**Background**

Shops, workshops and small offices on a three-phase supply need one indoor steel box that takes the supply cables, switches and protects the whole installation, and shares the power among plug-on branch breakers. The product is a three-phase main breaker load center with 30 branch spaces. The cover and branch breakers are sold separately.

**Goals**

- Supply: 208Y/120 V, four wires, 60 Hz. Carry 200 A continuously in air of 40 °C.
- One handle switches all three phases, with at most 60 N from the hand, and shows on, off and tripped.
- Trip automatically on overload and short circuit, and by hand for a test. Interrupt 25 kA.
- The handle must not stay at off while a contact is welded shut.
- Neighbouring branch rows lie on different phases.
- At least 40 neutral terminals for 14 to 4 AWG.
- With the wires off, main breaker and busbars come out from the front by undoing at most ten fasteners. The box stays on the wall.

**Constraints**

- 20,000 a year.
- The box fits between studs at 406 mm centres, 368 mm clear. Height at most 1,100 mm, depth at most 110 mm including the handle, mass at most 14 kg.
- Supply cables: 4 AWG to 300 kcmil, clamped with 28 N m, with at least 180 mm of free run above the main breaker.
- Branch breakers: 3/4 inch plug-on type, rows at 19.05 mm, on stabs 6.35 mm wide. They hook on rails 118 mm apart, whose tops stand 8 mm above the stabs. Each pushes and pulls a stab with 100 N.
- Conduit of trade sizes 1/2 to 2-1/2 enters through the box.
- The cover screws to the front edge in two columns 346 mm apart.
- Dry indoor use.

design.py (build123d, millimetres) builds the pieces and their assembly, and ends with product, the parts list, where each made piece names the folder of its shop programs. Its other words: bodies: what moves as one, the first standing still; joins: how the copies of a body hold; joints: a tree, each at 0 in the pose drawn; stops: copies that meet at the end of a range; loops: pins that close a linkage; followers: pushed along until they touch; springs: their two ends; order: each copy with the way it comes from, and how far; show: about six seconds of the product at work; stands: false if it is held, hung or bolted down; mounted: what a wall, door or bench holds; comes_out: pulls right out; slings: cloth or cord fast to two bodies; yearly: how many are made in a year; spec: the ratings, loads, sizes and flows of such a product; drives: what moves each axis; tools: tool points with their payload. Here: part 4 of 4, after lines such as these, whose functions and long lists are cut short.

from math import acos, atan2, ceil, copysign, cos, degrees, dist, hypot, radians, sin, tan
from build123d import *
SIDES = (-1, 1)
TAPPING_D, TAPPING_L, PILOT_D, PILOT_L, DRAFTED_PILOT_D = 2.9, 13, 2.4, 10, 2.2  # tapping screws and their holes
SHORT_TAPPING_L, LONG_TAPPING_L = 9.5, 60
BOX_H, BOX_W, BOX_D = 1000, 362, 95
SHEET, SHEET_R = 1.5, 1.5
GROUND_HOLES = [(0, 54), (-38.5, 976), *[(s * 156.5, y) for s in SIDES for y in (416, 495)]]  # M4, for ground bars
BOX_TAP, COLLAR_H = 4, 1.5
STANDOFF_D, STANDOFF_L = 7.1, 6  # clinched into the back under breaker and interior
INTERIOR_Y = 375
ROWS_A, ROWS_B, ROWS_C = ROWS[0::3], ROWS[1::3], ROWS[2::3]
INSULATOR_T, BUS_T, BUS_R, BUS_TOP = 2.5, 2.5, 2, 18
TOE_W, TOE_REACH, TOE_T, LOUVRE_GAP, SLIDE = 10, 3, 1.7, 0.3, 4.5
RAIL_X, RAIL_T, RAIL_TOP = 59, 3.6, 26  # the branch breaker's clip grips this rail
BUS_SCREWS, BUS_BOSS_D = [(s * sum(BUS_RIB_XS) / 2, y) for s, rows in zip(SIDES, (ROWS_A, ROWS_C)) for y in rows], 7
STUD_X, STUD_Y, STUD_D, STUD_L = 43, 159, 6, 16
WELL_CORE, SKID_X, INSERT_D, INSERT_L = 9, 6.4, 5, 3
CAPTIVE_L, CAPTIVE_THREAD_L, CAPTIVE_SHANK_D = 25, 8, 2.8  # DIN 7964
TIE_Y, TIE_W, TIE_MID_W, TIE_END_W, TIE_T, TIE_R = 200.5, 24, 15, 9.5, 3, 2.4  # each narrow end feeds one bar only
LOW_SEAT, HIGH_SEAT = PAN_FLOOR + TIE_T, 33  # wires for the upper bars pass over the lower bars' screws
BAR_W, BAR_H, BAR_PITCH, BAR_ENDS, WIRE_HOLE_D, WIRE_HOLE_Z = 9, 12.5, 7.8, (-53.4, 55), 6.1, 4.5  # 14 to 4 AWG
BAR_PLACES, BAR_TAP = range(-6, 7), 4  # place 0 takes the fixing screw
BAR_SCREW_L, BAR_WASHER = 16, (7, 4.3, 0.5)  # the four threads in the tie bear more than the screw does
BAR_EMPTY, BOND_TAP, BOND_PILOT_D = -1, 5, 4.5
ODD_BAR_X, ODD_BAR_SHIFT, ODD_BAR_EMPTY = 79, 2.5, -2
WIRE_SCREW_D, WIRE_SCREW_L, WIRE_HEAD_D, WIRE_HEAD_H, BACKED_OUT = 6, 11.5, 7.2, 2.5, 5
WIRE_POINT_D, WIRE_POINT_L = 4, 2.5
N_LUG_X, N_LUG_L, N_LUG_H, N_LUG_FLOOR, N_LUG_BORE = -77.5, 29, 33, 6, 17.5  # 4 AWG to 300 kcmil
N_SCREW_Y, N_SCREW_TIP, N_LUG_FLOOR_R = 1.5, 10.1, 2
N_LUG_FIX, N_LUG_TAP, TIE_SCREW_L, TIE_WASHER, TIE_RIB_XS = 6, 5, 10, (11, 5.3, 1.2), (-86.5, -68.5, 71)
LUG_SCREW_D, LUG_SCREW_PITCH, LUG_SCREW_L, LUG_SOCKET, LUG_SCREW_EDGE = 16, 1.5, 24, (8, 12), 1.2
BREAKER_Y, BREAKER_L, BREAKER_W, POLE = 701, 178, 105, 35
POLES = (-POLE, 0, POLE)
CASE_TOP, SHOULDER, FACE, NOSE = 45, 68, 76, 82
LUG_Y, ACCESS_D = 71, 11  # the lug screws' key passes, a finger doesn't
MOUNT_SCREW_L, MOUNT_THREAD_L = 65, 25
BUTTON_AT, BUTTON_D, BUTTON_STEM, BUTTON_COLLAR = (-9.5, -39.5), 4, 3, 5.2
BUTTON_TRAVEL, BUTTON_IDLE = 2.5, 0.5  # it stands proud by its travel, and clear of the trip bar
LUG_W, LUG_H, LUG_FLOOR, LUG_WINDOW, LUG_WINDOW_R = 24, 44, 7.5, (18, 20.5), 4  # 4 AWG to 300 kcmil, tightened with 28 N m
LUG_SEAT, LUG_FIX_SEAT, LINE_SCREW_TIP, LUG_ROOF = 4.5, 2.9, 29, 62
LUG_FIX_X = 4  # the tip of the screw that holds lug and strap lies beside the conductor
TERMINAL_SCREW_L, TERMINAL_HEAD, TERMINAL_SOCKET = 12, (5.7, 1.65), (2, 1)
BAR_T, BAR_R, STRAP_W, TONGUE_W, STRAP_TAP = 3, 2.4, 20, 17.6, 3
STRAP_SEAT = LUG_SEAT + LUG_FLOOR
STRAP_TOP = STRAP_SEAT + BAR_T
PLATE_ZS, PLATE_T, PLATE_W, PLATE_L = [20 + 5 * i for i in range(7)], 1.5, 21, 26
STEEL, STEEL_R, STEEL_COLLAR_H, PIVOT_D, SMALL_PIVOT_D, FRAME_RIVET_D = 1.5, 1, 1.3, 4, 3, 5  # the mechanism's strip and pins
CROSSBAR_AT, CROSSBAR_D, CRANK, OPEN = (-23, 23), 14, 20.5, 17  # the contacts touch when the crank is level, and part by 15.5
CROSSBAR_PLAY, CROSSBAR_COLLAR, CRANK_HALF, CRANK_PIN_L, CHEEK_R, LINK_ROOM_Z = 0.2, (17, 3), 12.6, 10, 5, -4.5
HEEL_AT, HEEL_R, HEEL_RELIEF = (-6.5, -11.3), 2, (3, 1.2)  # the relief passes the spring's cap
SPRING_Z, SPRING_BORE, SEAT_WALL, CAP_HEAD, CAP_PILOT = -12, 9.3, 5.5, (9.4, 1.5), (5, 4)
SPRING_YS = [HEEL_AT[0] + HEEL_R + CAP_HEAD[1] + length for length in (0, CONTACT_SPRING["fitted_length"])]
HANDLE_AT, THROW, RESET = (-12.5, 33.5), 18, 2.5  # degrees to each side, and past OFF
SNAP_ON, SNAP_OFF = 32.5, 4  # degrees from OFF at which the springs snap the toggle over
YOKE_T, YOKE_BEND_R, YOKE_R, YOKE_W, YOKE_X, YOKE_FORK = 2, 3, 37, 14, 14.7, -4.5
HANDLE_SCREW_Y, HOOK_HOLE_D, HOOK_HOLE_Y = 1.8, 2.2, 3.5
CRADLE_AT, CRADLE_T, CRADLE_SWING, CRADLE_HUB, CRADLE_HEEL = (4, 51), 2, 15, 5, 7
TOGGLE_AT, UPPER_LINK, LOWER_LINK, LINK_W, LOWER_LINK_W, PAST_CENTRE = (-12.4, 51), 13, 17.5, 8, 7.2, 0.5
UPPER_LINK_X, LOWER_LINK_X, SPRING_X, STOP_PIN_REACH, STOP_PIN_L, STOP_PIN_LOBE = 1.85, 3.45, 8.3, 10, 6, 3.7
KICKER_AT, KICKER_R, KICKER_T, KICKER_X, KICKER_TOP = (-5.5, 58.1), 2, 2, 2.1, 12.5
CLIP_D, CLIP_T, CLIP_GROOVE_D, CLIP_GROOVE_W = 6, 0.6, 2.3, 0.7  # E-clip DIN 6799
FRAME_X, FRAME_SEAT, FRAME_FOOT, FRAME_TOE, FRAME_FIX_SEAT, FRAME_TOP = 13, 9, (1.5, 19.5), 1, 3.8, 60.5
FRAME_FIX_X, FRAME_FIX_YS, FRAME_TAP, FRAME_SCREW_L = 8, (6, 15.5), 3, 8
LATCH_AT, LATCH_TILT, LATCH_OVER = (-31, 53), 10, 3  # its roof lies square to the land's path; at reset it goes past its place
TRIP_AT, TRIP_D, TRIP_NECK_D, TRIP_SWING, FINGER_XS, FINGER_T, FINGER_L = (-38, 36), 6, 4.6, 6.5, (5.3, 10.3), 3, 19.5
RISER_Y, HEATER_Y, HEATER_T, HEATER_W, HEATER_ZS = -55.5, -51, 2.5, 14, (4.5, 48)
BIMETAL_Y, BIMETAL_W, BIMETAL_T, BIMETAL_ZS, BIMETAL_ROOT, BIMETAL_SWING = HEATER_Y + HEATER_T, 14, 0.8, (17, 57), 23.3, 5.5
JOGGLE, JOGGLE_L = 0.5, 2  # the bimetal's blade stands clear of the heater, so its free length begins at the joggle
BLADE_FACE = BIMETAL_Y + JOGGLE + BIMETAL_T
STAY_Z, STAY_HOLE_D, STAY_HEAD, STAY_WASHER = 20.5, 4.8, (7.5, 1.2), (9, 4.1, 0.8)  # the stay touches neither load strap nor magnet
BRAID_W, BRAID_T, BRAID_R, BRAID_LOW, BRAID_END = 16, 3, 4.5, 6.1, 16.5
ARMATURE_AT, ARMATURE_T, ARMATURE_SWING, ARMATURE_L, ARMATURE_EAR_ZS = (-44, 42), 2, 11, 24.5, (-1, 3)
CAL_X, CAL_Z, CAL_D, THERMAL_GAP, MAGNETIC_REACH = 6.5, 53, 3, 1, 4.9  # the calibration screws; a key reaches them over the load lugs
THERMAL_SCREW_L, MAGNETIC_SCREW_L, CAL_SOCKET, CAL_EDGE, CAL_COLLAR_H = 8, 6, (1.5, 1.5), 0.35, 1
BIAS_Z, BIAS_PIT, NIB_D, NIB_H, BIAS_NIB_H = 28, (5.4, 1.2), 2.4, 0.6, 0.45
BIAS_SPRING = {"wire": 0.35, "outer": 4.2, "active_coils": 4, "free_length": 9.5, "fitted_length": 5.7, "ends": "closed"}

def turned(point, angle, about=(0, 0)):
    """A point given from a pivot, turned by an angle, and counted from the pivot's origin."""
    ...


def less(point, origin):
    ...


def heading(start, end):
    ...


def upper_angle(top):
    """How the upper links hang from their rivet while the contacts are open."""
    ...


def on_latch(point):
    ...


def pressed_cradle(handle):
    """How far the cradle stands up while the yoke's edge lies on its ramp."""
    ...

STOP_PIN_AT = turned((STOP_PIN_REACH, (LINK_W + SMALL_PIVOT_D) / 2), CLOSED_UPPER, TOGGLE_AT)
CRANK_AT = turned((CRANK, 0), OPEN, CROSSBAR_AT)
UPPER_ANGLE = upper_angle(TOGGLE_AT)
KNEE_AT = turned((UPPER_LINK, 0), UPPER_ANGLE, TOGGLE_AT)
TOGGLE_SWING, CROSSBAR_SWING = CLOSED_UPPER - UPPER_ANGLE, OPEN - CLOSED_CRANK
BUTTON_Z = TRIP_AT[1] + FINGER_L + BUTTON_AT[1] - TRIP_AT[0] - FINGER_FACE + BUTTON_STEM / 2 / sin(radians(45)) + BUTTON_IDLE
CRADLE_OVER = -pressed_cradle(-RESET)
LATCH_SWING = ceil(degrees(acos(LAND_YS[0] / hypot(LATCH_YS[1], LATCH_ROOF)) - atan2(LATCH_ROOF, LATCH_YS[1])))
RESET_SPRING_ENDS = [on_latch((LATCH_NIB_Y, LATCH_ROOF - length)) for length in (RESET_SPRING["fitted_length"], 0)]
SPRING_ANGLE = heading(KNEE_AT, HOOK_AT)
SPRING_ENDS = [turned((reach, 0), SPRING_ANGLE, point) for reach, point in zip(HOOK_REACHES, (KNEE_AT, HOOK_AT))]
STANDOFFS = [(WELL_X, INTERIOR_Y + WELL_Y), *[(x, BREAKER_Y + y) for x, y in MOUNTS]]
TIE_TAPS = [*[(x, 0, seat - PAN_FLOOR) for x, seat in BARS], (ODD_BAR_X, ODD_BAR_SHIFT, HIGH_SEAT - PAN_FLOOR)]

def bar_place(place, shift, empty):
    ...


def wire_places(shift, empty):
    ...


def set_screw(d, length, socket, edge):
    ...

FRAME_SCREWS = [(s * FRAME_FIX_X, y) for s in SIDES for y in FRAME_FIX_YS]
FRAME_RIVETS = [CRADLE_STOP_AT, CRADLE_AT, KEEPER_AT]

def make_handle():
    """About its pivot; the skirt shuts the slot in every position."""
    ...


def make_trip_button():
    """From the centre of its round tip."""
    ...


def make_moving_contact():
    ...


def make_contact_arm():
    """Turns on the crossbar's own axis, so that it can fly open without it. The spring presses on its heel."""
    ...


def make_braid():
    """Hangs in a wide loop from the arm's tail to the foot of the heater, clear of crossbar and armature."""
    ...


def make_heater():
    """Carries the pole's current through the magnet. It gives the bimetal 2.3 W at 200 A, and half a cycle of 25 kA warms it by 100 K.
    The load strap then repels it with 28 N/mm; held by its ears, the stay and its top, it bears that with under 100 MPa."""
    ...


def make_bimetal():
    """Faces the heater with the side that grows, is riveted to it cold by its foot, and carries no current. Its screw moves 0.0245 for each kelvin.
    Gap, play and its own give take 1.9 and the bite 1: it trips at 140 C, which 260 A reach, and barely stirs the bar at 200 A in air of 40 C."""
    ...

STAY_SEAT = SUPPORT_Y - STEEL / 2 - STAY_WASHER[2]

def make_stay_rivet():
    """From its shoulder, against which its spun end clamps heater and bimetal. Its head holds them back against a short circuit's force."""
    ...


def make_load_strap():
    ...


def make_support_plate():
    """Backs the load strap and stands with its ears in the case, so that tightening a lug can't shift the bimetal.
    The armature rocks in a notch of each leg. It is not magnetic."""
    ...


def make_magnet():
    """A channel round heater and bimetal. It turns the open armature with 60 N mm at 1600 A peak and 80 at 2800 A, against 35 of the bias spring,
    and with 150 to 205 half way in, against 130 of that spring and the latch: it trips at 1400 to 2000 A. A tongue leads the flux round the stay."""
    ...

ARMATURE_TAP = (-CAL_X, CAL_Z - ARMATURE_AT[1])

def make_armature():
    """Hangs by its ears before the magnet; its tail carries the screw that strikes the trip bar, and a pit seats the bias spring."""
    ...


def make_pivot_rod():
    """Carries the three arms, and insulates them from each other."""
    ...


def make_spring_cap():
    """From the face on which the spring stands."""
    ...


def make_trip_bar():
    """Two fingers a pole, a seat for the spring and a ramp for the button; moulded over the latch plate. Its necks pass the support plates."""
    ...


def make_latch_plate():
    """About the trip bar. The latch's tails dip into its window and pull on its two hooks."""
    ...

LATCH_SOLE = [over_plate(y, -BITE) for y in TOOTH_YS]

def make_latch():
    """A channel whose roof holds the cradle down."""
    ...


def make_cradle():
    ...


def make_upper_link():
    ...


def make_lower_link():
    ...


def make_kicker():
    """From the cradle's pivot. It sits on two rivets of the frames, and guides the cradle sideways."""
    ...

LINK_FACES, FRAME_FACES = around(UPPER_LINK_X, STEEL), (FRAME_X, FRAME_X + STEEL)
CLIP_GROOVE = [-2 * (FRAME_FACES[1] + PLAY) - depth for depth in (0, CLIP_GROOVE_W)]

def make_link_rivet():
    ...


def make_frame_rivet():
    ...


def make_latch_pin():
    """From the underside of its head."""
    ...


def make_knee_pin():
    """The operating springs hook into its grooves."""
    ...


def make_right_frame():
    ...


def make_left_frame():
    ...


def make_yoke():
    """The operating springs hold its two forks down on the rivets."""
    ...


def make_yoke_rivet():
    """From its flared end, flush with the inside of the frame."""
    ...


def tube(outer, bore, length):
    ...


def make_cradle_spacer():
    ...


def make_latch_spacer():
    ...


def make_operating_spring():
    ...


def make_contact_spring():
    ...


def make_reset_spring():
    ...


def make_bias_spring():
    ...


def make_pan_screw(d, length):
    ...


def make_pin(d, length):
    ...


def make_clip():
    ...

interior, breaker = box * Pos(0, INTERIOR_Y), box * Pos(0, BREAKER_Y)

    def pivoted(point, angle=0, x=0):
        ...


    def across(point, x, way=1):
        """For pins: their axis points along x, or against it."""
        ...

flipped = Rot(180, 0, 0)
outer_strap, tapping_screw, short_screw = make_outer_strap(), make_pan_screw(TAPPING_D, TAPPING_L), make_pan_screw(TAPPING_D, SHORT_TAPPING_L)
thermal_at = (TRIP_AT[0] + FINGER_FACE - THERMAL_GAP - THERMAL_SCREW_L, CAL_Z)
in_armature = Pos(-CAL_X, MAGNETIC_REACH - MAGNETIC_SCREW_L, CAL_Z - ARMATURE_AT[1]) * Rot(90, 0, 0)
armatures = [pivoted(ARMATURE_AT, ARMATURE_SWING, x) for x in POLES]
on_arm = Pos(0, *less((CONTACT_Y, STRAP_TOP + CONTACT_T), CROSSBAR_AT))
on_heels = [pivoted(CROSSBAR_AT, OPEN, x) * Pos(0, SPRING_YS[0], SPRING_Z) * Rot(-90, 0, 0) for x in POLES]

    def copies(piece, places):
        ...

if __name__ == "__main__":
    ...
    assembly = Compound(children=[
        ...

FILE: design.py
        *copies(make_contact_arm(), [pivoted(CROSSBAR_AT, OPEN, x) for x in POLES]),  # Contact arm
        *copies(make_moving_contact(), [pivoted(CROSSBAR_AT, OPEN, x) * on_arm for x in POLES]),  # Moving contact
        across(CROSSBAR_AT, 0) * make_pivot_rod(),  # Pivot rod-1
        *copies(make_pin(PIVOT_D, CRANK_PIN_L), [across(CRANK_AT, s * (LOWER_LINK_X - STEEL / 2), s) for s in SIDES]),  # Crank pin
        *copies(make_contact_spring(), on_heels),  # Contact spring
        *copies(make_spring_cap(), on_heels),  # Spring cap
        *copies(make_braid(), [breaker * Pos(x, 0) for x in POLES]),  # Braid
        *copies(make_heater(), [breaker * Pos(x, HEATER_Y) for x in POLES]),  # Heater
        *copies(make_bimetal(), [breaker * Pos(x, BIMETAL_Y) for x in POLES]),  # Bimetal
        *copies(make_load_strap(), [breaker * Pos(x, 0) for x in POLES]),  # Load strap
        *copies(make_stay_rivet(), [pivoted((HEATER_Y, STAY_Z), 90, x) for x in POLES]),  # Stay rivet
        *copies(tube(*STAY_WASHER), [pivoted((STAY_SEAT, STAY_Z), -90, x) for x in POLES]),  # Stay washer
        *copies(make_support_plate(), [breaker * Pos(x, 0) for x in POLES]),  # Support plate
        *copies(make_magnet(), [breaker * Pos(x, 0) for x in POLES]),  # Magnet yoke
        *copies(make_armature(), armatures),  # Armature
        *copies(make_bias_spring(), [pivoted((BLADE_FACE, BIAS_Z), -90, x) for x in POLES]),  # Bias spring
        *copies(set_screw(CAL_D, THERMAL_SCREW_L, CAL_SOCKET, CAL_EDGE), [pivoted(thermal_at, 90, x + CAL_X) for x in POLES]),  # Thermal screw
        *copies(set_screw(CAL_D, MAGNETIC_SCREW_L, CAL_SOCKET, CAL_EDGE), [place * in_armature for place in armatures]),  # Magnetic screw
        breaker * make_left_frame(),  # Left frame-1
        breaker * make_right_frame(),  # Right frame-1
        *copies(make_pan_screw(FRAME_TAP, FRAME_SCREW_L), [breaker * Pos(x, y, FRAME_FIX_SEAT) * flipped for x, y in FRAME_SCREWS]),  # Frame screw
        pivoted(CRADLE_AT) * make_cradle(),  # Cradle-1
        *copies(make_cradle_spacer(), [across(CRADLE_AT, s * FRAME_X, -s) for s in SIDES]),  # Cradle spacer
        *copies(make_frame_rivet(), [across(point, 0) for point in FRAME_RIVETS]),  # Frame rivet
        *copies(make_kicker(), [pivoted(CRADLE_AT, 0, s * KICKER_X) for s in SIDES]),  # Kicker

        across(STOP_PIN_AT, -STOP_PIN_L / 2) * make_pin(SMALL_PIVOT_D, STOP_PIN_L),  # Toggle stop pin-1
        *copies(make_upper_link(), [pivoted(TOGGLE_AT, UPPER_ANGLE, s * UPPER_LINK_X) for s in SIDES]),  # Upper link
        across(TOGGLE_AT, 0) * make_link_rivet(),  # Link rivet-1
        *copies(make_lower_link(), [pivoted(KNEE_AT, heading(KNEE_AT, CRANK_AT), s * LOWER_LINK_X) for s in SIDES]),  # Lower link
        across(KNEE_AT, 0) * make_knee_pin(),  # Knee pin-1
        *copies(make_operating_spring(), [pivoted(SPRING_ENDS[0], SPRING_ANGLE - 90, s * SPRING_X) * Rot(0, 0, 90) for s in SIDES]),  # Operating spring
        pivoted(HANDLE_AT, THROW) * make_yoke(),  # Handle yoke-1
        *copies(make_yoke_rivet(), [across(HANDLE_AT, s * FRAME_X, s) for s in SIDES]),  # Yoke rivet
        pivoted(HANDLE_AT, THROW) * make_handle(),  # Handle-1
        pivoted(HANDLE_AT, THROW) * Pos(0, HANDLE_SCREW_Y, YOKE_R) * flipped * short_screw,  # Handle screw-1
        pivoted(LATCH_AT, -LATCH_TILT) * make_latch(),  # Latch-1
        across(LATCH_AT, FRAME_FACES[1]) * make_latch_pin(),  # Latch pin-1
        across(LATCH_AT, FRAME_FACES[1] + CLIP_GROOVE[1]) * make_clip(),  # Latch pin clip-1
        *copies(make_latch_spacer(), [across(LATCH_AT, s * FRAME_X, -s) for s in SIDES]),  # Latch spacer
        pivoted(TRIP_AT) * make_trip_bar(),  # Trip bar-1
        pivoted(TRIP_AT) * make_latch_plate(),  # Latch plate-1
        pivoted(RESET_SPRING_ENDS[0], -LATCH_TILT) * make_reset_spring(),  # Reset spring-1
        breaker * Pos(*BUTTON_AT, BUTTON_Z) * make_trip_button(),  # Trip button-1
    ])


# ---- The product, standing: x across, z up, open toward -y

FRONTWARD, BACKWARD, UPWARD, DOWNWARD, LEFT, RIGHT = [0, -1, 0], [0, 1, 0], [0, 0, 1], [0, 0, -1], [-1, 0, 0], [1, 0, 0]
PHASES = list(zip((1, 2, 3), "ABC", POLES))
GREY, BLACK, SLATE, TIN, YELLOW_ZINC = "#a3b5bd paint", "#121216 plastic", "#1b2633 plastic", "#e4e4de tin", "#d8c58e zinc"


def in_breaker(point, x=0):
    return [x, -point[1], BREAKER_Y + point[0]]


def on_crossbar(point, x):
    return in_breaker(turned(point, OPEN, CROSSBAR_AT), x)


def named(piece, count, first=1):
    return [f"{piece}-{first + i}" for i in range(count)]


def made(folder, material, finish, **more):
    return {"folder": folder, "material": material, "finish": finish, **more}


def tapped(places, d, pitch, zs, male=False):
    return [{"male": male, "d": d, "pitch": pitch, "from": [x, y, zs[0]], "to": [x, y, zs[1]]} for x, y in places]


def bar_threads(shift, empty):
    return (tapped([(0, y) for y in wire_places(shift, empty)], WIRE_SCREW_D, 1, (BAR_H, WIRE_HOLE_Z))
            + tapped([(0, bar_place(empty, shift, empty))], BOND_TAP, 0.8, (BAR_H, 0)))


def hinge(name, on, moves, point, axis=RIGHT, x=0, **more):
    return {"name": name, "type": "hinge", "on": on, "moves": moves, "at": in_breaker(point, x), "axis": axis, **more}


def put(names, way=None, travel=0, **more):
    return {"put": [names] if isinstance(names, str) else names, **({"from": way, "travel": travel} if way else {}), **more}


def group(name, *steps):
    return {"group": name, "steps": list(steps)}


def slanted(angle, length=1):
    """A way in the plane of the mechanism, counted from upward toward the front."""
    return [0, -length * sin(radians(angle)), length * cos(radians(angle))]


def folded(cradle):
    """The angles of cradle and toggle at which the contacts stand fully open."""
    top = turned(less(TOGGLE_AT, CRADLE_AT), -cradle, CRADLE_AT)
    return {"cradle": cradle, "toggle": round(upper_angle(top) - UPPER_ANGLE + cradle, 2)}


BEHIND_CROSSBAR, BLOWN = slanted(OPEN + 180), round(CROSSBAR_SWING, 1)
CLOSED = {"cradle": 0, "toggle": round(TOGGLE_SWING, 1)}
TRIPPED = {"trip button": BUTTON_TRAVEL}
TRIPPED_HANDLE = next(angle for angle in range(2 * THROW) if pressed_cradle(angle) >= CRADLE_SWING)
RESETTING = [(angle, min(pressed_cradle(angle), CRADLE_SWING)) for angle in (TRIPPED_HANDLE, 14, 7, 0, -RESET)]  # handle, cradle
SWITCH_ON = [{"move": {"handle": SNAP_ON, **folded(0)}, "seconds": 0.3}, {"move": CLOSED, "seconds": 0.15},
             {"move": {"handle": 2 * THROW, **CLOSED}, "seconds": 0.15}]
SWITCH_OFF = [{"move": {"handle": SNAP_OFF, **CLOSED}, "seconds": 0.45}, {"move": {"handle": 0, **folded(0)}, "seconds": 0.15}]


def trip_and_reset(cause, blown=()):
    """The cradle flies up and the handle falls to the middle; then the yoke presses the cradle down until the latch catches it."""
    return [{"move": {**cause, **CLOSED, **dict.fromkeys(blown, BLOWN)}, "seconds": 0.3},
            {"move": {**folded(CRADLE_SWING), **dict.fromkeys(blown, 0)}, "seconds": 0.2},
            *[{"move": {"handle": handle, **folded(cradle)}, "seconds": 0.1} for handle, cradle in RESETTING],
            {"move": {**dict.fromkeys(cause, 0), **folded(-CRADLE_OVER)}, "seconds": 0.1}, {"move": {"handle": 0, **folded(0)}, "seconds": 0.1}]


product = {
    "name": "three-phase 200 A main breaker load center",
    "yearly": 20000,
    "pieces": {
        "Box": made("box", "steel DC01", GREY, threads=tapped(GROUND_HOLES, BOX_TAP, 0.7, (COLLAR_H, -SHEET))),
        "End wall": made("end_wall", "steel DC01", GREY),
        "Base pan": made("base_pan", "PBT-GF30 V0", BLACK),
        "Rear insulator": made("rear_insulator", "PBT-GF30 V0", BLACK),
        "Bus shield": made("bus_shield", "PBT-GF30 V0", BLACK),
        "Terminal barrier": made("terminal_barrier", "PBT-GF30 V0", BLACK),
        "Snap pin": made("snap_pin", "PA6 V0", "#3a4048 plastic"),
        "Bus A": made("bus_a", "copper ETP", TIN),
        "Bus B": made("bus_b", "copper ETP", TIN),
        "Bus C": made("bus_c", "copper ETP", TIN),
        "Outer strap": made("outer_strap", "copper ETP", TIN),
        "Centre strap": made("centre_strap", "copper ETP", TIN),
        "Neutral tie": made("neutral_tie", "copper ETP", TIN,
                            threads=[t for x, y, z in TIE_TAPS for t in tapped([(x, y)], BAR_TAP, 0.7, (z, z - TIE_T))]),
        "Neutral bar": made("neutral_bar", "aluminium 6061-T6", TIN, threads=bar_threads(0, BAR_EMPTY)),
        "Inner neutral bar": made("inner_neutral_bar", "aluminium 6061-T6", TIN, threads=bar_threads(ODD_BAR_SHIFT, ODD_BAR_EMPTY)),
        "Neutral screw": made("neutral_screw", "cold-heading steel C10C", YELLOW_ZINC,
                              threads=tapped([(0, 0)], WIRE_SCREW_D, 1, (-1, WIRE_POINT_L - WIRE_SCREW_L), True)),
        "Neutral lug": made("neutral_lug", "aluminium 6061-T6", TIN,
                            threads=tapped([(0, N_SCREW_Y)], LUG_SCREW_D, LUG_SCREW_PITCH, (N_LUG_H, N_LUG_FLOOR + N_LUG_BORE / 2))
                            + tapped([(0, s * N_LUG_FIX) for s in SIDES], N_LUG_TAP, 0.8, (0, N_LUG_FLOOR))),
        "Lug screw": made("lug_screw", "aluminium 6061-T6", TIN, threads=tapped([(0, 0)], LUG_SCREW_D, LUG_SCREW_PITCH, (0, -LUG_SCREW_L), True)),
        "Breaker case": made("breaker_case", "BMC", SLATE),
        "Breaker cover": made("breaker_cover", "BMC", SLATE),
        "Front cover": made("front_cover", "BMC", SLATE),
        "Back sheet": made("back_sheet", "PC V0", "grey plastic"),  # stays dry and flat; its adhesive seals the live screws' holes
        "Lug hood": made("lug_hood", "BMC", SLATE),
        "Handle": made("handle", "BMC", BLACK),
        "Trip button": made("trip_button", "PA6-GF30 V0", "#c0283c plastic"),
        "Breaker lug": made("breaker_lug", "aluminium 6061-T6", TIN,
                            threads=tapped([(0, 0)], LUG_SCREW_D, LUG_SCREW_PITCH, (LUG_H, LUG_FLOOR + LUG_WINDOW[1]))),
        "Line strap": made("line_strap", "copper ETP", "silver", threads=tapped([(LUG_FIX_X, 0)], STRAP_TAP, 0.5, (0, BAR_T))),
        "Load strap": made("load_strap", "copper ETP", "silver", threads=tapped([(-LUG_FIX_X, -LUG_Y)], STRAP_TAP, 0.5, (STRAP_SEAT, STRAP_TOP))),
        "Fixed contact": made("fixed_contact", "silver contact AgSnO2", "silver"),
        "Moving contact": made("moving_contact", "silver contact AgSnO2", "silver"),
        "Contact arm": made("contact_arm", "copper ETP", "copper"),
        "Heater": made("heater", "brass C260", "brass"),
        "Bimetal": made("bimetal", "bimetal strip steel", "stainless steel", threads=[
            {"male": False, "d": CAL_D, "pitch": 0.5, "from": [CAL_X, JOGGLE, CAL_Z], "to": [CAL_X, JOGGLE + BIMETAL_T + CAL_COLLAR_H, CAL_Z]}]),
        "Stay rivet": made("stay_rivet", "stainless steel 304", "stainless steel", set=True),
        "Support plate": made("support_plate", "stainless steel 304", "stainless steel"),
        "Magnet yoke": made("magnet", "steel DC01", "nickel"),
        "Armature": made("armature", "steel DC01", "zinc steel", threads=[
            {"male": False, "d": CAL_D, "pitch": 0.5,
             "from": [-CAL_X, -ARMATURE_T / 2, ARMATURE_TAP[1]], "to": [-CAL_X, ARMATURE_T / 2, ARMATURE_TAP[1]]}]),
        "Arc plate": made("arc_plate", "steel DC01", "nickel"),
        "Arc runner": made("arc_runner", "steel DC01", "nickel"),
        "Chute holder": made("chute_holder", "melamine", "#c9c2b0 plastic"),
        "Crossbar": made("crossbar", "BMC", "#4a3528 plastic"),
        "Pivot rod": made("pivot_rod", "pultruded GRP", "#d9d6bd plastic"),
        "Spring cap": made("spring_cap", "cold-heading steel C10C", "zinc steel"),
        "Trip bar": made("trip_bar", "BMC", "#8a3a24 plastic"),
        "Latch plate": made("latch_plate", "spring steel", "blackened steel"),
        "Latch": made("latch", "steel DC01", "blackened steel"),
        "Cradle": made("cradle", "steel DC01", "blackened steel"),
        "Upper link": made("upper_link", "steel DC01", "blackened steel"),
        "Kicker": made("kicker", "steel DC01", "blackened steel"),
        "Lower link": made("lower_link", "steel DC01", "zinc steel"),
        "Knee pin": made("knee_pin", "case-hardening steel 16MnCr5", "blackened steel"),
        "Left frame": made("left_frame", "steel DC01", "zinc steel"),
        "Right frame": made("right_frame", "steel DC01", "zinc steel"),
        "Handle yoke": made("yoke", "case-hardening steel 16MnCr5", "blackened steel"),
        "Yoke rivet": made("yoke_rivet", "cold-heading steel C10C", "zinc steel", set=True),
        "Link rivet": made("link_rivet", "cold-heading steel C10C", "zinc steel", set=True),
        "Frame rivet": made("frame_rivet", "cold-heading steel C10C", "zinc steel", set=True),
        "Latch pin": made("latch_pin", "bolt steel 23MnB4", "zinc steel"),
        "Cradle spacer": made("cradle_spacer", "brass C260", "brass"),
        "Latch spacer": made("latch_spacer", "brass C260", "brass"),
        "Operating spring": made("operating_spring", "spring steel", "steel"),
        "Contact spring": made("contact_spring", "spring steel", "steel"),
        "Reset spring": made("reset_spring", "spring steel", "steel"),
        "Bias spring": made("bias_spring", "spring steel", "steel"),
        "Braid": {"bought": f"flexible copper braid {BRAID_W} x {BRAID_T}, ends pressed", "material": "copper", "finish": "copper", "grams": 13},
        "Bus stud": {"bought": f"STUD M{STUD_D}x{STUD_L}", "finish": YELLOW_ZINC},
        "Conical washer": {"bought": "conical spring washer M6, DIN 6796", "material": "spring steel", "finish": YELLOW_ZINC, "grams": 1.4},
        "Bus nut": {"bought": f"ISO4032 M{STUD_D}", "finish": YELLOW_ZINC},
        "Standoff": {"bought": f"STANDOFF M{BOX_TAP}x{STANDOFF_L}"},
        "Interior screw": {"bought": f"captive pan head screw M{BOX_TAP} x {CAPTIVE_L}, DIN 7964", "material": "steel", "finish": "zinc steel",
                           "grams": 2.4, "threads": tapped([(0, 0)], BOX_TAP, 0.7, (CAPTIVE_THREAD_L - CAPTIVE_L, -CAPTIVE_L), True)},
        "Screw retainer": {"bought": f"INSERT M{BOX_TAP}x{INSERT_L}"},
        "Bar screw": {"bought": f"ISO7045 M{BAR_TAP}x{BAR_SCREW_L}", "finish": YELLOW_ZINC},
        "Bar washer": {"bought": "serrated conical safety washer M4, 7 x 4.3 x 0.5", "material": "spring steel", "finish": YELLOW_ZINC, "grams": 0.1},
        "Tie screw": {"bought": f"ISO7045 M{N_LUG_TAP}x{TIE_SCREW_L}"},
        "Tie washer": {"bought": "conical spring washer M5, DIN 6796", "material": "spring steel", "finish": "zinc steel", "grams": 0.7},
        "Mounting screw": {"bought": f"long pan head machine screw M{BOX_TAP} x {MOUNT_SCREW_L}", "material": "steel", "finish": YELLOW_ZINC,
                           "grams": 6, "threads": tapped([(0, 0)], BOX_TAP, 0.7, (MOUNT_THREAD_L - MOUNT_SCREW_L, -MOUNT_SCREW_L), True)},
        "Terminal screw": {"bought": f"ISO7380 M{STRAP_TAP}x{TERMINAL_SCREW_L}"},
        "Frame screw": {"bought": f"ISO7045 M{FRAME_TAP}x{FRAME_SCREW_L}"},
        "Barrier screw": {"bought": "TAPPING 2.9x13"},
        "Cover screw": {"bought": "TAPPING 2.9x13", "finish": "blackened steel"},
        "Handle screw": {"bought": f"TAPPING {TAPPING_D}x{SHORT_TAPPING_L}"},
        "Bus screw": {"bought": f"TAPPING {TAPPING_D}x{SHORT_TAPPING_L}"},
        "Back screw": {"bought": f"TAPPING {TAPPING_D}x{LONG_TAPPING_L}"},
        "Thermal screw": {"bought": f"ISO4026 M3x{THERMAL_SCREW_L}"},
        "Magnetic screw": {"bought": f"ISO4026 M3x{MAGNETIC_SCREW_L}"},
        "Crank pin": {"bought": f"ISO2338 {PIVOT_D}x{CRANK_PIN_L}"},
        "Toggle stop pin": {"bought": f"ISO2338 {SMALL_PIVOT_D}x{STOP_PIN_L}"},
        "Stay washer": {"bought": "insulating mica washer 9 x 4.1 x 0.8", "material": "mica sheet", "finish": "#b9ab8c plastic", "grams": 0.1},
        "Latch pin clip": {"bought": f"DIN6799 {CLIP_GROOVE_D}"},
    },
    "bodies": {
        "frame": ["Box-1"],
        "handle": ["Handle yoke-1", "Handle-1", "Handle screw-1"],
        "cradle": ["Cradle-1", "Toggle stop pin-1"],
        "upper links": [*named("Upper link", 2), "Link rivet-1", "Knee pin-1"],
        "lower links": named("Lower link", 2),
        "crossbar": ["Crossbar-1", "Pivot rod-1", *named("Crank pin", 2)],
        **{f"spring cap {p}": [f"Spring cap-{n}", f"Contact spring-{n}"] for n, p, _ in PHASES},
        **{f"arm {p}": [f"Contact arm-{n}", f"Moving contact-{n}"] for n, p, _ in PHASES},
        "latch": ["Latch-1"],
        "trip bar": ["Trip bar-1", "Latch plate-1"],
        "trip button": ["Trip button-1"],
        **{f"bimetal {p}": [f"Bimetal-{n}", f"Thermal screw-{n}"] for n, p, _ in PHASES},
        **{f"armature {p}": [f"Armature-{n}", f"Magnetic screw-{n}"] for n, p, _ in PHASES},
        **{f"line screw {p}": [f"Lug screw-{n}"] for n, p, _ in PHASES},
        "neutral lug screw": ["Lug screw-7"],
    },
    "joins": [
        *[[wall, "Box-1", "weld"] for wall in named("End wall", 2)],  # spot welds on the laps
        *[[standoff, "Box-1", "press"] for standoff in named("Standoff", len(STANDOFFS))],  # clinched, as are the studs below
        ["Screw retainer-1", "Base pan-1", "press"],
        *[[f"Stay rivet-{n}", f"{piece}-{n}", "stake"] for n, _, _ in PHASES for piece in ("Heater", "Bimetal")],
        *[[pin, "Rear insulator-1", "snap"] for pin in named("Snap pin", 6)],
        *[[f"Bus stud-{n}", f"Bus {p}-1", "press"] for n, p, _ in PHASES],
        *[[f"{a}-{n}", f"{b}-{n}", "solder"] for n, _, _ in PHASES for a, b in (
            ("Fixed contact", "Line strap"), ("Moving contact", "Contact arm"), ("Heater", "Load strap"), ("Magnet yoke", "Load strap"),
            ("Support plate", "Load strap"), ("Arc runner", "Line strap"), ("Braid", "Heater"), ("Braid", "Contact arm"))],
        *[[f"{a}-{n}", f"{b}-{n}", "glue"] for n, _, _ in PHASES for a, b in (  # locked with cement once calibrated
            ("Thermal screw", "Bimetal"), ("Magnetic screw", "Armature"))],
        *[[screw, piece, "glue"] for screw, piece in zip(  # thread lock
            named("Terminal screw", 6) + named("Frame screw", 4),
            named("Line strap", 3) + named("Load strap", 3) + 2 * ["Left frame-1"] + 2 * ["Right frame-1"])],
        *[[pin, name, how] for name in named("Upper link", 2) for pin, how in (("Knee pin-1", "press"), ("Link rivet-1", "stake"))],
        *[[rivet, frame, "stake"] for rivet in named("Frame rivet", 2) for frame in ("Left frame-1", "Right frame-1")],
        ["Latch pin clip-1", "Latch pin-1", "snap"], ["Toggle stop pin-1", "Cradle-1", "press"], ["Trip bar-1", "Latch plate-1", "overmould"],
        ["Yoke rivet-1", "Left frame-1", "stake"], ["Yoke rivet-2", "Right frame-1", "stake"], ["Back sheet-1", "Breaker case-1", "glue"],
    ],
    "joints": [
        hinge("handle", "frame", "handle", HANDLE_AT, LEFT, range=[-RESET, 2 * THROW], after={"cradle": -CRADLE_OVER, "crossbar": 0}),
        hinge("cradle", "frame", "cradle", CRADLE_AT, LEFT, range=[-CRADLE_OVER, CRADLE_SWING],
              after={"handle": 2 * THROW, **TRIPPED, "crossbar": 0}),
        hinge("toggle", "cradle", "upper links", TOGGLE_AT, range=[folded(-CRADLE_OVER)["toggle"], CLOSED["toggle"]],
              after={"handle": SNAP_ON, "cradle": 0}),
        hinge("knee", "upper links", "lower links", KNEE_AT),
        hinge("crossbar", "frame", "crossbar", CROSSBAR_AT, LEFT, range=[0, ceil(10 * CROSSBAR_SWING) / 10], after={"handle": SNAP_ON, "cradle": 0}),
        *[hinge(f"lift {p}", "crossbar", f"arm {p}", CROSSBAR_AT, x=x, range=[0, BLOWN], after={"handle": 2 * THROW, **CLOSED}) for _, p, x in PHASES],
        *[{"name": f"spring cap {p}", "type": "slide", "on": "crossbar", "moves": f"spring cap {p}", "at": on_crossbar((SPRING_YS[0], SPRING_Z), x),
           "axis": slanted(OPEN), "range": [0, ceil(10 * (turned(HEEL_AT, BLOWN)[0] - HEEL_AT[0])) / 10]} for _, p, x in PHASES],
        {"name": "trip button", "type": "slide", "on": "frame", "moves": "trip button", "at": in_breaker((BUTTON_AT[1], FACE), BUTTON_AT[0]),
         "axis": BACKWARD, "range": [0, BUTTON_TRAVEL]},
        hinge("trip bar", "frame", "trip bar", TRIP_AT, LEFT, range=[0, TRIP_SWING]),
        hinge("latch", "frame", "latch", LATCH_AT, range=[-LATCH_OVER, LATCH_SWING], after={**TRIPPED, "cradle": -CRADLE_OVER, "crossbar": 0}),
        *[hinge(f"bimetal {p}", "frame", f"bimetal {p}", (BIMETAL_Y + BIMETAL_T / 2, BIMETAL_ROOT), LEFT, x, range=[0, BIMETAL_SWING],
                flexes=f"Bimetal-{n}", holds_by="load") for n, p, x in PHASES],
        *[hinge(f"armature {p}", "frame", f"armature {p}", ARMATURE_AT, LEFT, x, range=[0, ARMATURE_SWING]) for _, p, x in PHASES],
        *[{"name": f"line screw {p}", "type": "screw", "on": "frame", "moves": f"line screw {p}", "at": in_breaker((LUG_Y, LUG_SEAT + LUG_H), x),
           "axis": BACKWARD, "pitch": LUG_SCREW_PITCH,
           "range": [360 * (LINE_SCREW_TIP - tip) / LUG_SCREW_PITCH for tip in (LUG_ROOF - LUG_SCREW_L, STRAP_TOP)]}
          for _, p, x in PHASES],
        {"name": "neutral lug screw", "type": "screw", "on": "frame", "moves": "neutral lug screw", "axis": BACKWARD, "pitch": LUG_SCREW_PITCH,
         "at": [N_LUG_X, -HIGH_SEAT - N_LUG_H, INTERIOR_Y + TIE_Y + N_SCREW_Y],
         "range": [round(360 * (N_SCREW_TIP - N_LUG_H) / LUG_SCREW_PITCH), 0], "comes_out": True},
    ],
    "loops": [{"between": ["lower links", "crossbar"], "at": in_breaker(CRANK_AT), "axis": RIGHT}],
    "stops": [
        *[{"joint": "handle", "at": at, "between": ["Handle-1", "Front cover-1"]} for at in (-RESET, 2 * THROW)],
        {"joint": "trip bar", "at": 0, "between": ["Latch plate-1", "Latch-1"]},
        {"joint": "toggle", "at": round(TOGGLE_SWING, 1), "between": ["Upper link-1", "Toggle stop pin-1"]},
        {"joint": "crossbar", "at": 0, "between": ["Contact arm-1", "Breaker cover-1"]},
        {"joint": "cradle", "at": CRADLE_SWING, "between": ["Cradle-1", "Frame rivet-1"]},
        {"joint": "trip button", "at": 0, "between": ["Trip button-1", "Front cover-1"]},
        {"joint": "trip button", "at": BUTTON_TRAVEL, "between": ["Trip button-1", "Breaker cover-1"]},
        *[{"joint": f"armature {p}", "at": at, "between": [f"Armature-{n}", stop]}
          for n, p, _ in PHASES for at, stop in ((0, "Breaker case-1"), (ARMATURE_SWING, f"Magnet yoke-{n}"))],
    ],
    "followers": [
        *[{"joint": f"lift {p}", "between": [f"Moving contact-{n}", f"Fixed contact-{n}"], "toward": -1} for n, p, _ in PHASES],
        *[{"joint": f"spring cap {p}", "between": [f"Spring cap-{n}", f"Contact arm-{n}"], "toward": -1} for n, p, _ in PHASES],
        {"joint": "latch", "between": ["Latch-1", "Cradle-1"], "toward": -1},
        {"joint": "trip bar", "between": ["Trip bar-1", "Trip button-1", *named("Magnetic screw", 3), *named("Thermal screw", 3)], "toward": -1},
    ],
    "slings": [[f"Braid-{n}", "frame", f"arm {p}"] for n, p, _ in PHASES],
    "springs": [
        *[{"copy": f"Operating spring-{n}", "from": ["upper links", in_breaker(SPRING_ENDS[0], s * SPRING_X)],
           "to": ["handle", in_breaker(SPRING_ENDS[1], s * SPRING_X)]} for n, s in enumerate(SIDES, 1)],
        *[{"copy": f"Contact spring-{n}", "from": [f"spring cap {p}", on_crossbar((SPRING_YS[0], SPRING_Z), x)],
           "to": ["crossbar", on_crossbar((SPRING_YS[1], SPRING_Z), x)]} for n, p, x in PHASES],
        *[{"copy": f"Bias spring-{n}", "from": [f"bimetal {p}", in_breaker((BLADE_FACE, BIAS_Z), x)],
           "to": [f"armature {p}", in_breaker((BLADE_FACE + BIAS_SPRING["fitted_length"], BIAS_Z), x)]} for n, p, x in PHASES],
        {"copy": "Reset spring-1", "from": ["trip bar", in_breaker(RESET_SPRING_ENDS[0])], "to": ["latch", in_breaker(RESET_SPRING_ENDS[1])]},
    ],
    "order": [
        put("Box-1"), put("End wall-1", DOWNWARD, 40), put("End wall-2", UPWARD, 40), put(named("Standoff", len(STANDOFFS)), BACKWARD, 15),
        *[group(f"bus {p}", put(f"Bus {p}-1"), put(f"Bus stud-{n}", BACKWARD, 25)) for n, p, _ in PHASES],
        group("neutral", put("Neutral tie-1"), put("Neutral lug-1", FRONTWARD, 30), put(named("Tie washer", 2), BACKWARD, 30),
              put(named("Tie screw", 2), BACKWARD, 30), put([*named("Neutral bar", 3), "Inner neutral bar-1"], FRONTWARD, 60),
              put(named("Bar washer", 4), FRONTWARD, 60), put(named("Bar screw", 4), FRONTWARD, 60),
              put(named("Neutral screw", 44), FRONTWARD, 50), put("Lug screw-7", FRONTWARD, 30)),
        group("interior", put("Base pan-1"), put("Screw retainer-1", FRONTWARD, 30), put("@bus B", BACKWARD, 40), put("Rear insulator-1", BACKWARD, 30),
              put("@bus A", FRONTWARD, 30), put("@bus C", FRONTWARD, 30), put(named("Bus screw", len(BUS_SCREWS)), FRONTWARD, 40),
              put(named("Snap pin", 4), FRONTWARD, 40), put("Bus shield-1", FRONTWARD, 30), put(named("Snap pin", 2, 5), FRONTWARD, 40),
              put("@neutral", FRONTWARD, 40), put("Terminal barrier-1", FRONTWARD, 60), put(named("Barrier screw", 4), BACKWARD, 30)),
        put("@interior", path=[[0, 0, SLIDE], [0, -120, 0]]), put("Interior screw-1", FRONTWARD, 100),
        *[group(f"line terminal {p}", put(f"Line strap-{n}"), put(f"Fixed contact-{n}", FRONTWARD, 10), put(f"Arc runner-{n}", FRONTWARD, 10),
                put(f"Breaker lug-{n}", UPWARD, 30), put(f"Lug screw-{n}", FRONTWARD, 30)) for n, p, _ in PHASES],
        *[group(f"chute {p}", put(f"Chute holder-{n}"), put(named("Arc plate", len(PLATE_ZS), (n - 1) * len(PLATE_ZS) + 1), DOWNWARD, 35))
          for n, p, _ in PHASES],
        *[group(f"armature {p}", put(f"Armature-{n}"), put(f"Magnetic screw-{n}", slanted(ARMATURE_SWING + 180), 20)) for n, p, _ in PHASES],
        # All brazing is done before the bimetal is riveted on
        *[group(f"pole {p}", put(f"Load strap-{n}"), put(f"Support plate-{n}", DOWNWARD, 50), put(f"Magnet yoke-{n}", UPWARD, 20),
                put(f"Heater-{n}", UPWARD, 20), put(f"Braid-{n}", UPWARD, 20), put(f"Contact arm-{n}", UPWARD, 20),
                put(f"Moving contact-{n}", BACKWARD, 20), put(f"Bimetal-{n}", path=[[0, 0, 5], [0, -45, 0]]),
                put(f"Stay washer-{n}", DOWNWARD, 40), put(f"Stay rivet-{n}", DOWNWARD, 40), put(f"Bias spring-{n}", path=[[0, 0, 1], [0, -45, 0]]),
                put(f"@armature {p}", FRONTWARD, 45), put(f"Thermal screw-{n}", DOWNWARD, 50),
                put(f"Breaker lug-{n + 3}", DOWNWARD, 30), put(f"Lug screw-{n + 3}", FRONTWARD, 30)) for n, p, _ in PHASES],
        group("toggle", put("Cradle-1"), put("Toggle stop pin-1", RIGHT, 10), put("Link rivet-1", RIGHT, 15), put("Upper link-1", LEFT, 10),
              put("Upper link-2", RIGHT, 10), put("Knee pin-1", RIGHT, 30), put("Lower link-1", LEFT, 15), put("Lower link-2", RIGHT, 15)),
        group("left frame", put("Left frame-1"), put("Yoke rivet-1", LEFT, 10)),
        group("right frame", put("Right frame-1"), put("Yoke rivet-2", RIGHT, 10)),
        group("works", put("Crossbar-1"), put(named("Contact spring", 3), BEHIND_CROSSBAR, 30), put(named("Spring cap", 3), BEHIND_CROSSBAR, 20),
              *[put(f"@pole {p}", BEHIND_CROSSBAR, 90) for _, p, _ in PHASES], put("Pivot rod-1", RIGHT, 100), put("@toggle", FRONTWARD, 40),
              *[put(f"Crank pin-{n}", path=[[s * 12, 0, 0], [0, -50, 0]]) for n, s in enumerate(SIDES, 1)], put(named("Kicker", 2), FRONTWARD, 40),
              put(named("Cradle spacer", 2), FRONTWARD, 40), put("Frame rivet-2", RIGHT, 70), put("@left frame", path=[[-4, 0, 0], [0, 0, 80]]),
              put(["Frame rivet-1", "Frame rivet-3"], RIGHT, 70), put("@right frame", path=[[4, 0, 0], [0, 0, 80]])),
        group("handle", put("Handle yoke-1"), put(named("Operating spring", 2), BACKWARD, 45),
              put("Handle-1", slanted(90 + THROW), 20), put("Handle screw-1", slanted(THROW - 90), 50)),
        group("trip bar", put("Latch plate-1"), put("Trip bar-1", BACKWARD, 20)),
        group("front", put("Front cover-1"), put("Trip button-1", BACKWARD, 20)),
        group("breaker", put("Breaker case-1"), *[put(f"@line terminal {p}", FRONTWARD, 50) for _, p, _ in PHASES],
              *[put(f"@chute {p}", FRONTWARD, 50) for _, p, _ in PHASES], put(named("Lug hood", 3), FRONTWARD, 50), put("@works", FRONTWARD, 60),
              put(named("Terminal screw", 6) + named("Frame screw", 4), BACKWARD, 20),
              put("@trip bar", FRONTWARD, 60), put("Reset spring-1", FRONTWARD, 40),
              put("Latch-1", slanted(90 + THROW), 45, turn={"at": in_breaker(on_latch(LATCH_SOLE[0])), "axis": RIGHT, "angle": LATCH_SWING}),
              put(named("Latch spacer", 2), FRONTWARD, 40), put("Latch pin-1", RIGHT, 80), put("Latch pin clip-1", FRONTWARD, 30),
              put("@handle", slanted(90 + THROW), 50), put("Breaker cover-1", FRONTWARD, 60), put(named("Cover screw", 2), FRONTWARD, 40),
              put("@front", FRONTWARD, 50), put(named("Cover screw", 4, 3), FRONTWARD, 30), put(named("Back screw", 2), BACKWARD, 80),
              put("Back sheet-1", BACKWARD, 10), put([*named("Outer strap", 2), "Centre strap-1"], DOWNWARD, 40)),
        put("@breaker", FRONTWARD, 110), put(named("Mounting screw", 4), FRONTWARD, 100),
        put(named("Conical washer", 3), FRONTWARD, 80), put(named("Bus nut", 3), FRONTWARD, 80),
    ],
    "show": [
        {"move": {**{f"line screw {p}": 720 for _, p, _ in PHASES}, "neutral lug screw": -720}, "seconds": 0.6},
        *SWITCH_ON, *trip_and_reset({f"bimetal {p}": BIMETAL_SWING for _, p, _ in PHASES}),  # by an overload
        *SWITCH_ON, *trip_and_reset({f"armature {p}": ARMATURE_SWING for _, p, _ in PHASES}, [f"lift {p}" for _, p, _ in PHASES]),  # by a short circuit
        *SWITCH_ON, *trip_and_reset(TRIPPED),  # by the button
        *SWITCH_ON, *SWITCH_OFF,
    ],
    "drives": [],  # all is worked by hand, spring or fault current
    "tools": [{"on": "Base pan-1", "at": [RAIL_X, -RAIL_TOP, INTERIOR_Y], "payload_kg": 4}],  # thirty branch breakers
    "stands": False,
    "mounted": ["Box-1"],
    # Supply: 208Y/120 V, 200 A, on the installer's four cables. Each phase runs through line lug, line strap, contacts, arm, braid, heater,
    # load strap, main strap and bus to its five stabs; the neutral runs through lug and tie to the four bars.
    "spec": {"size": [BOX_W, BOX_D, BOX_H], "grams": 12000,
             "volts": 208, "amps": 200, "hz": 60, "ka": 25, "watts_lost": 65, "cooling": "AN",
             "hot": dict.fromkeys(named("Heater", 3), 110),  # at 200 A in air of 40 C
             "ip": 0,  # IP00: open until the installer fits the cover
             "mates": [["Bus stud-2", "stud M6"], ["Centre strap-1", "lug M6"], *[[f"Bus {p}-1", "plug-on stab"] for _, p, _ in PHASES],
                       ["Base pan-1", "plug-on rail"], ["Box-1", "conduit knockout"]],
             "swap": {"pull": FRONTWARD, "grip": "Breaker case-1", "release": "four screws and three nuts", "live": False, "tools": True},
             "work": [{"drive": "trip button", "by": "finger", "out": "trip bar", "travel": TRIP_SWING}],
             "loads": [{"joint": "handle", "newtons": 100}, {"joint": "line screw A", "newton_metres": 28},
                       {"joint": "neutral lug screw", "newton_metres": 28},
                       *[{"on": "Bus A-1", "newtons": 100, "way": way, "at": [0, -BUS_TOP, INTERIOR_Y + ROWS_A[2]]}
                         for way in (BACKWARD, FRONTWARD)]]},  # plugging on, and pulling off
}
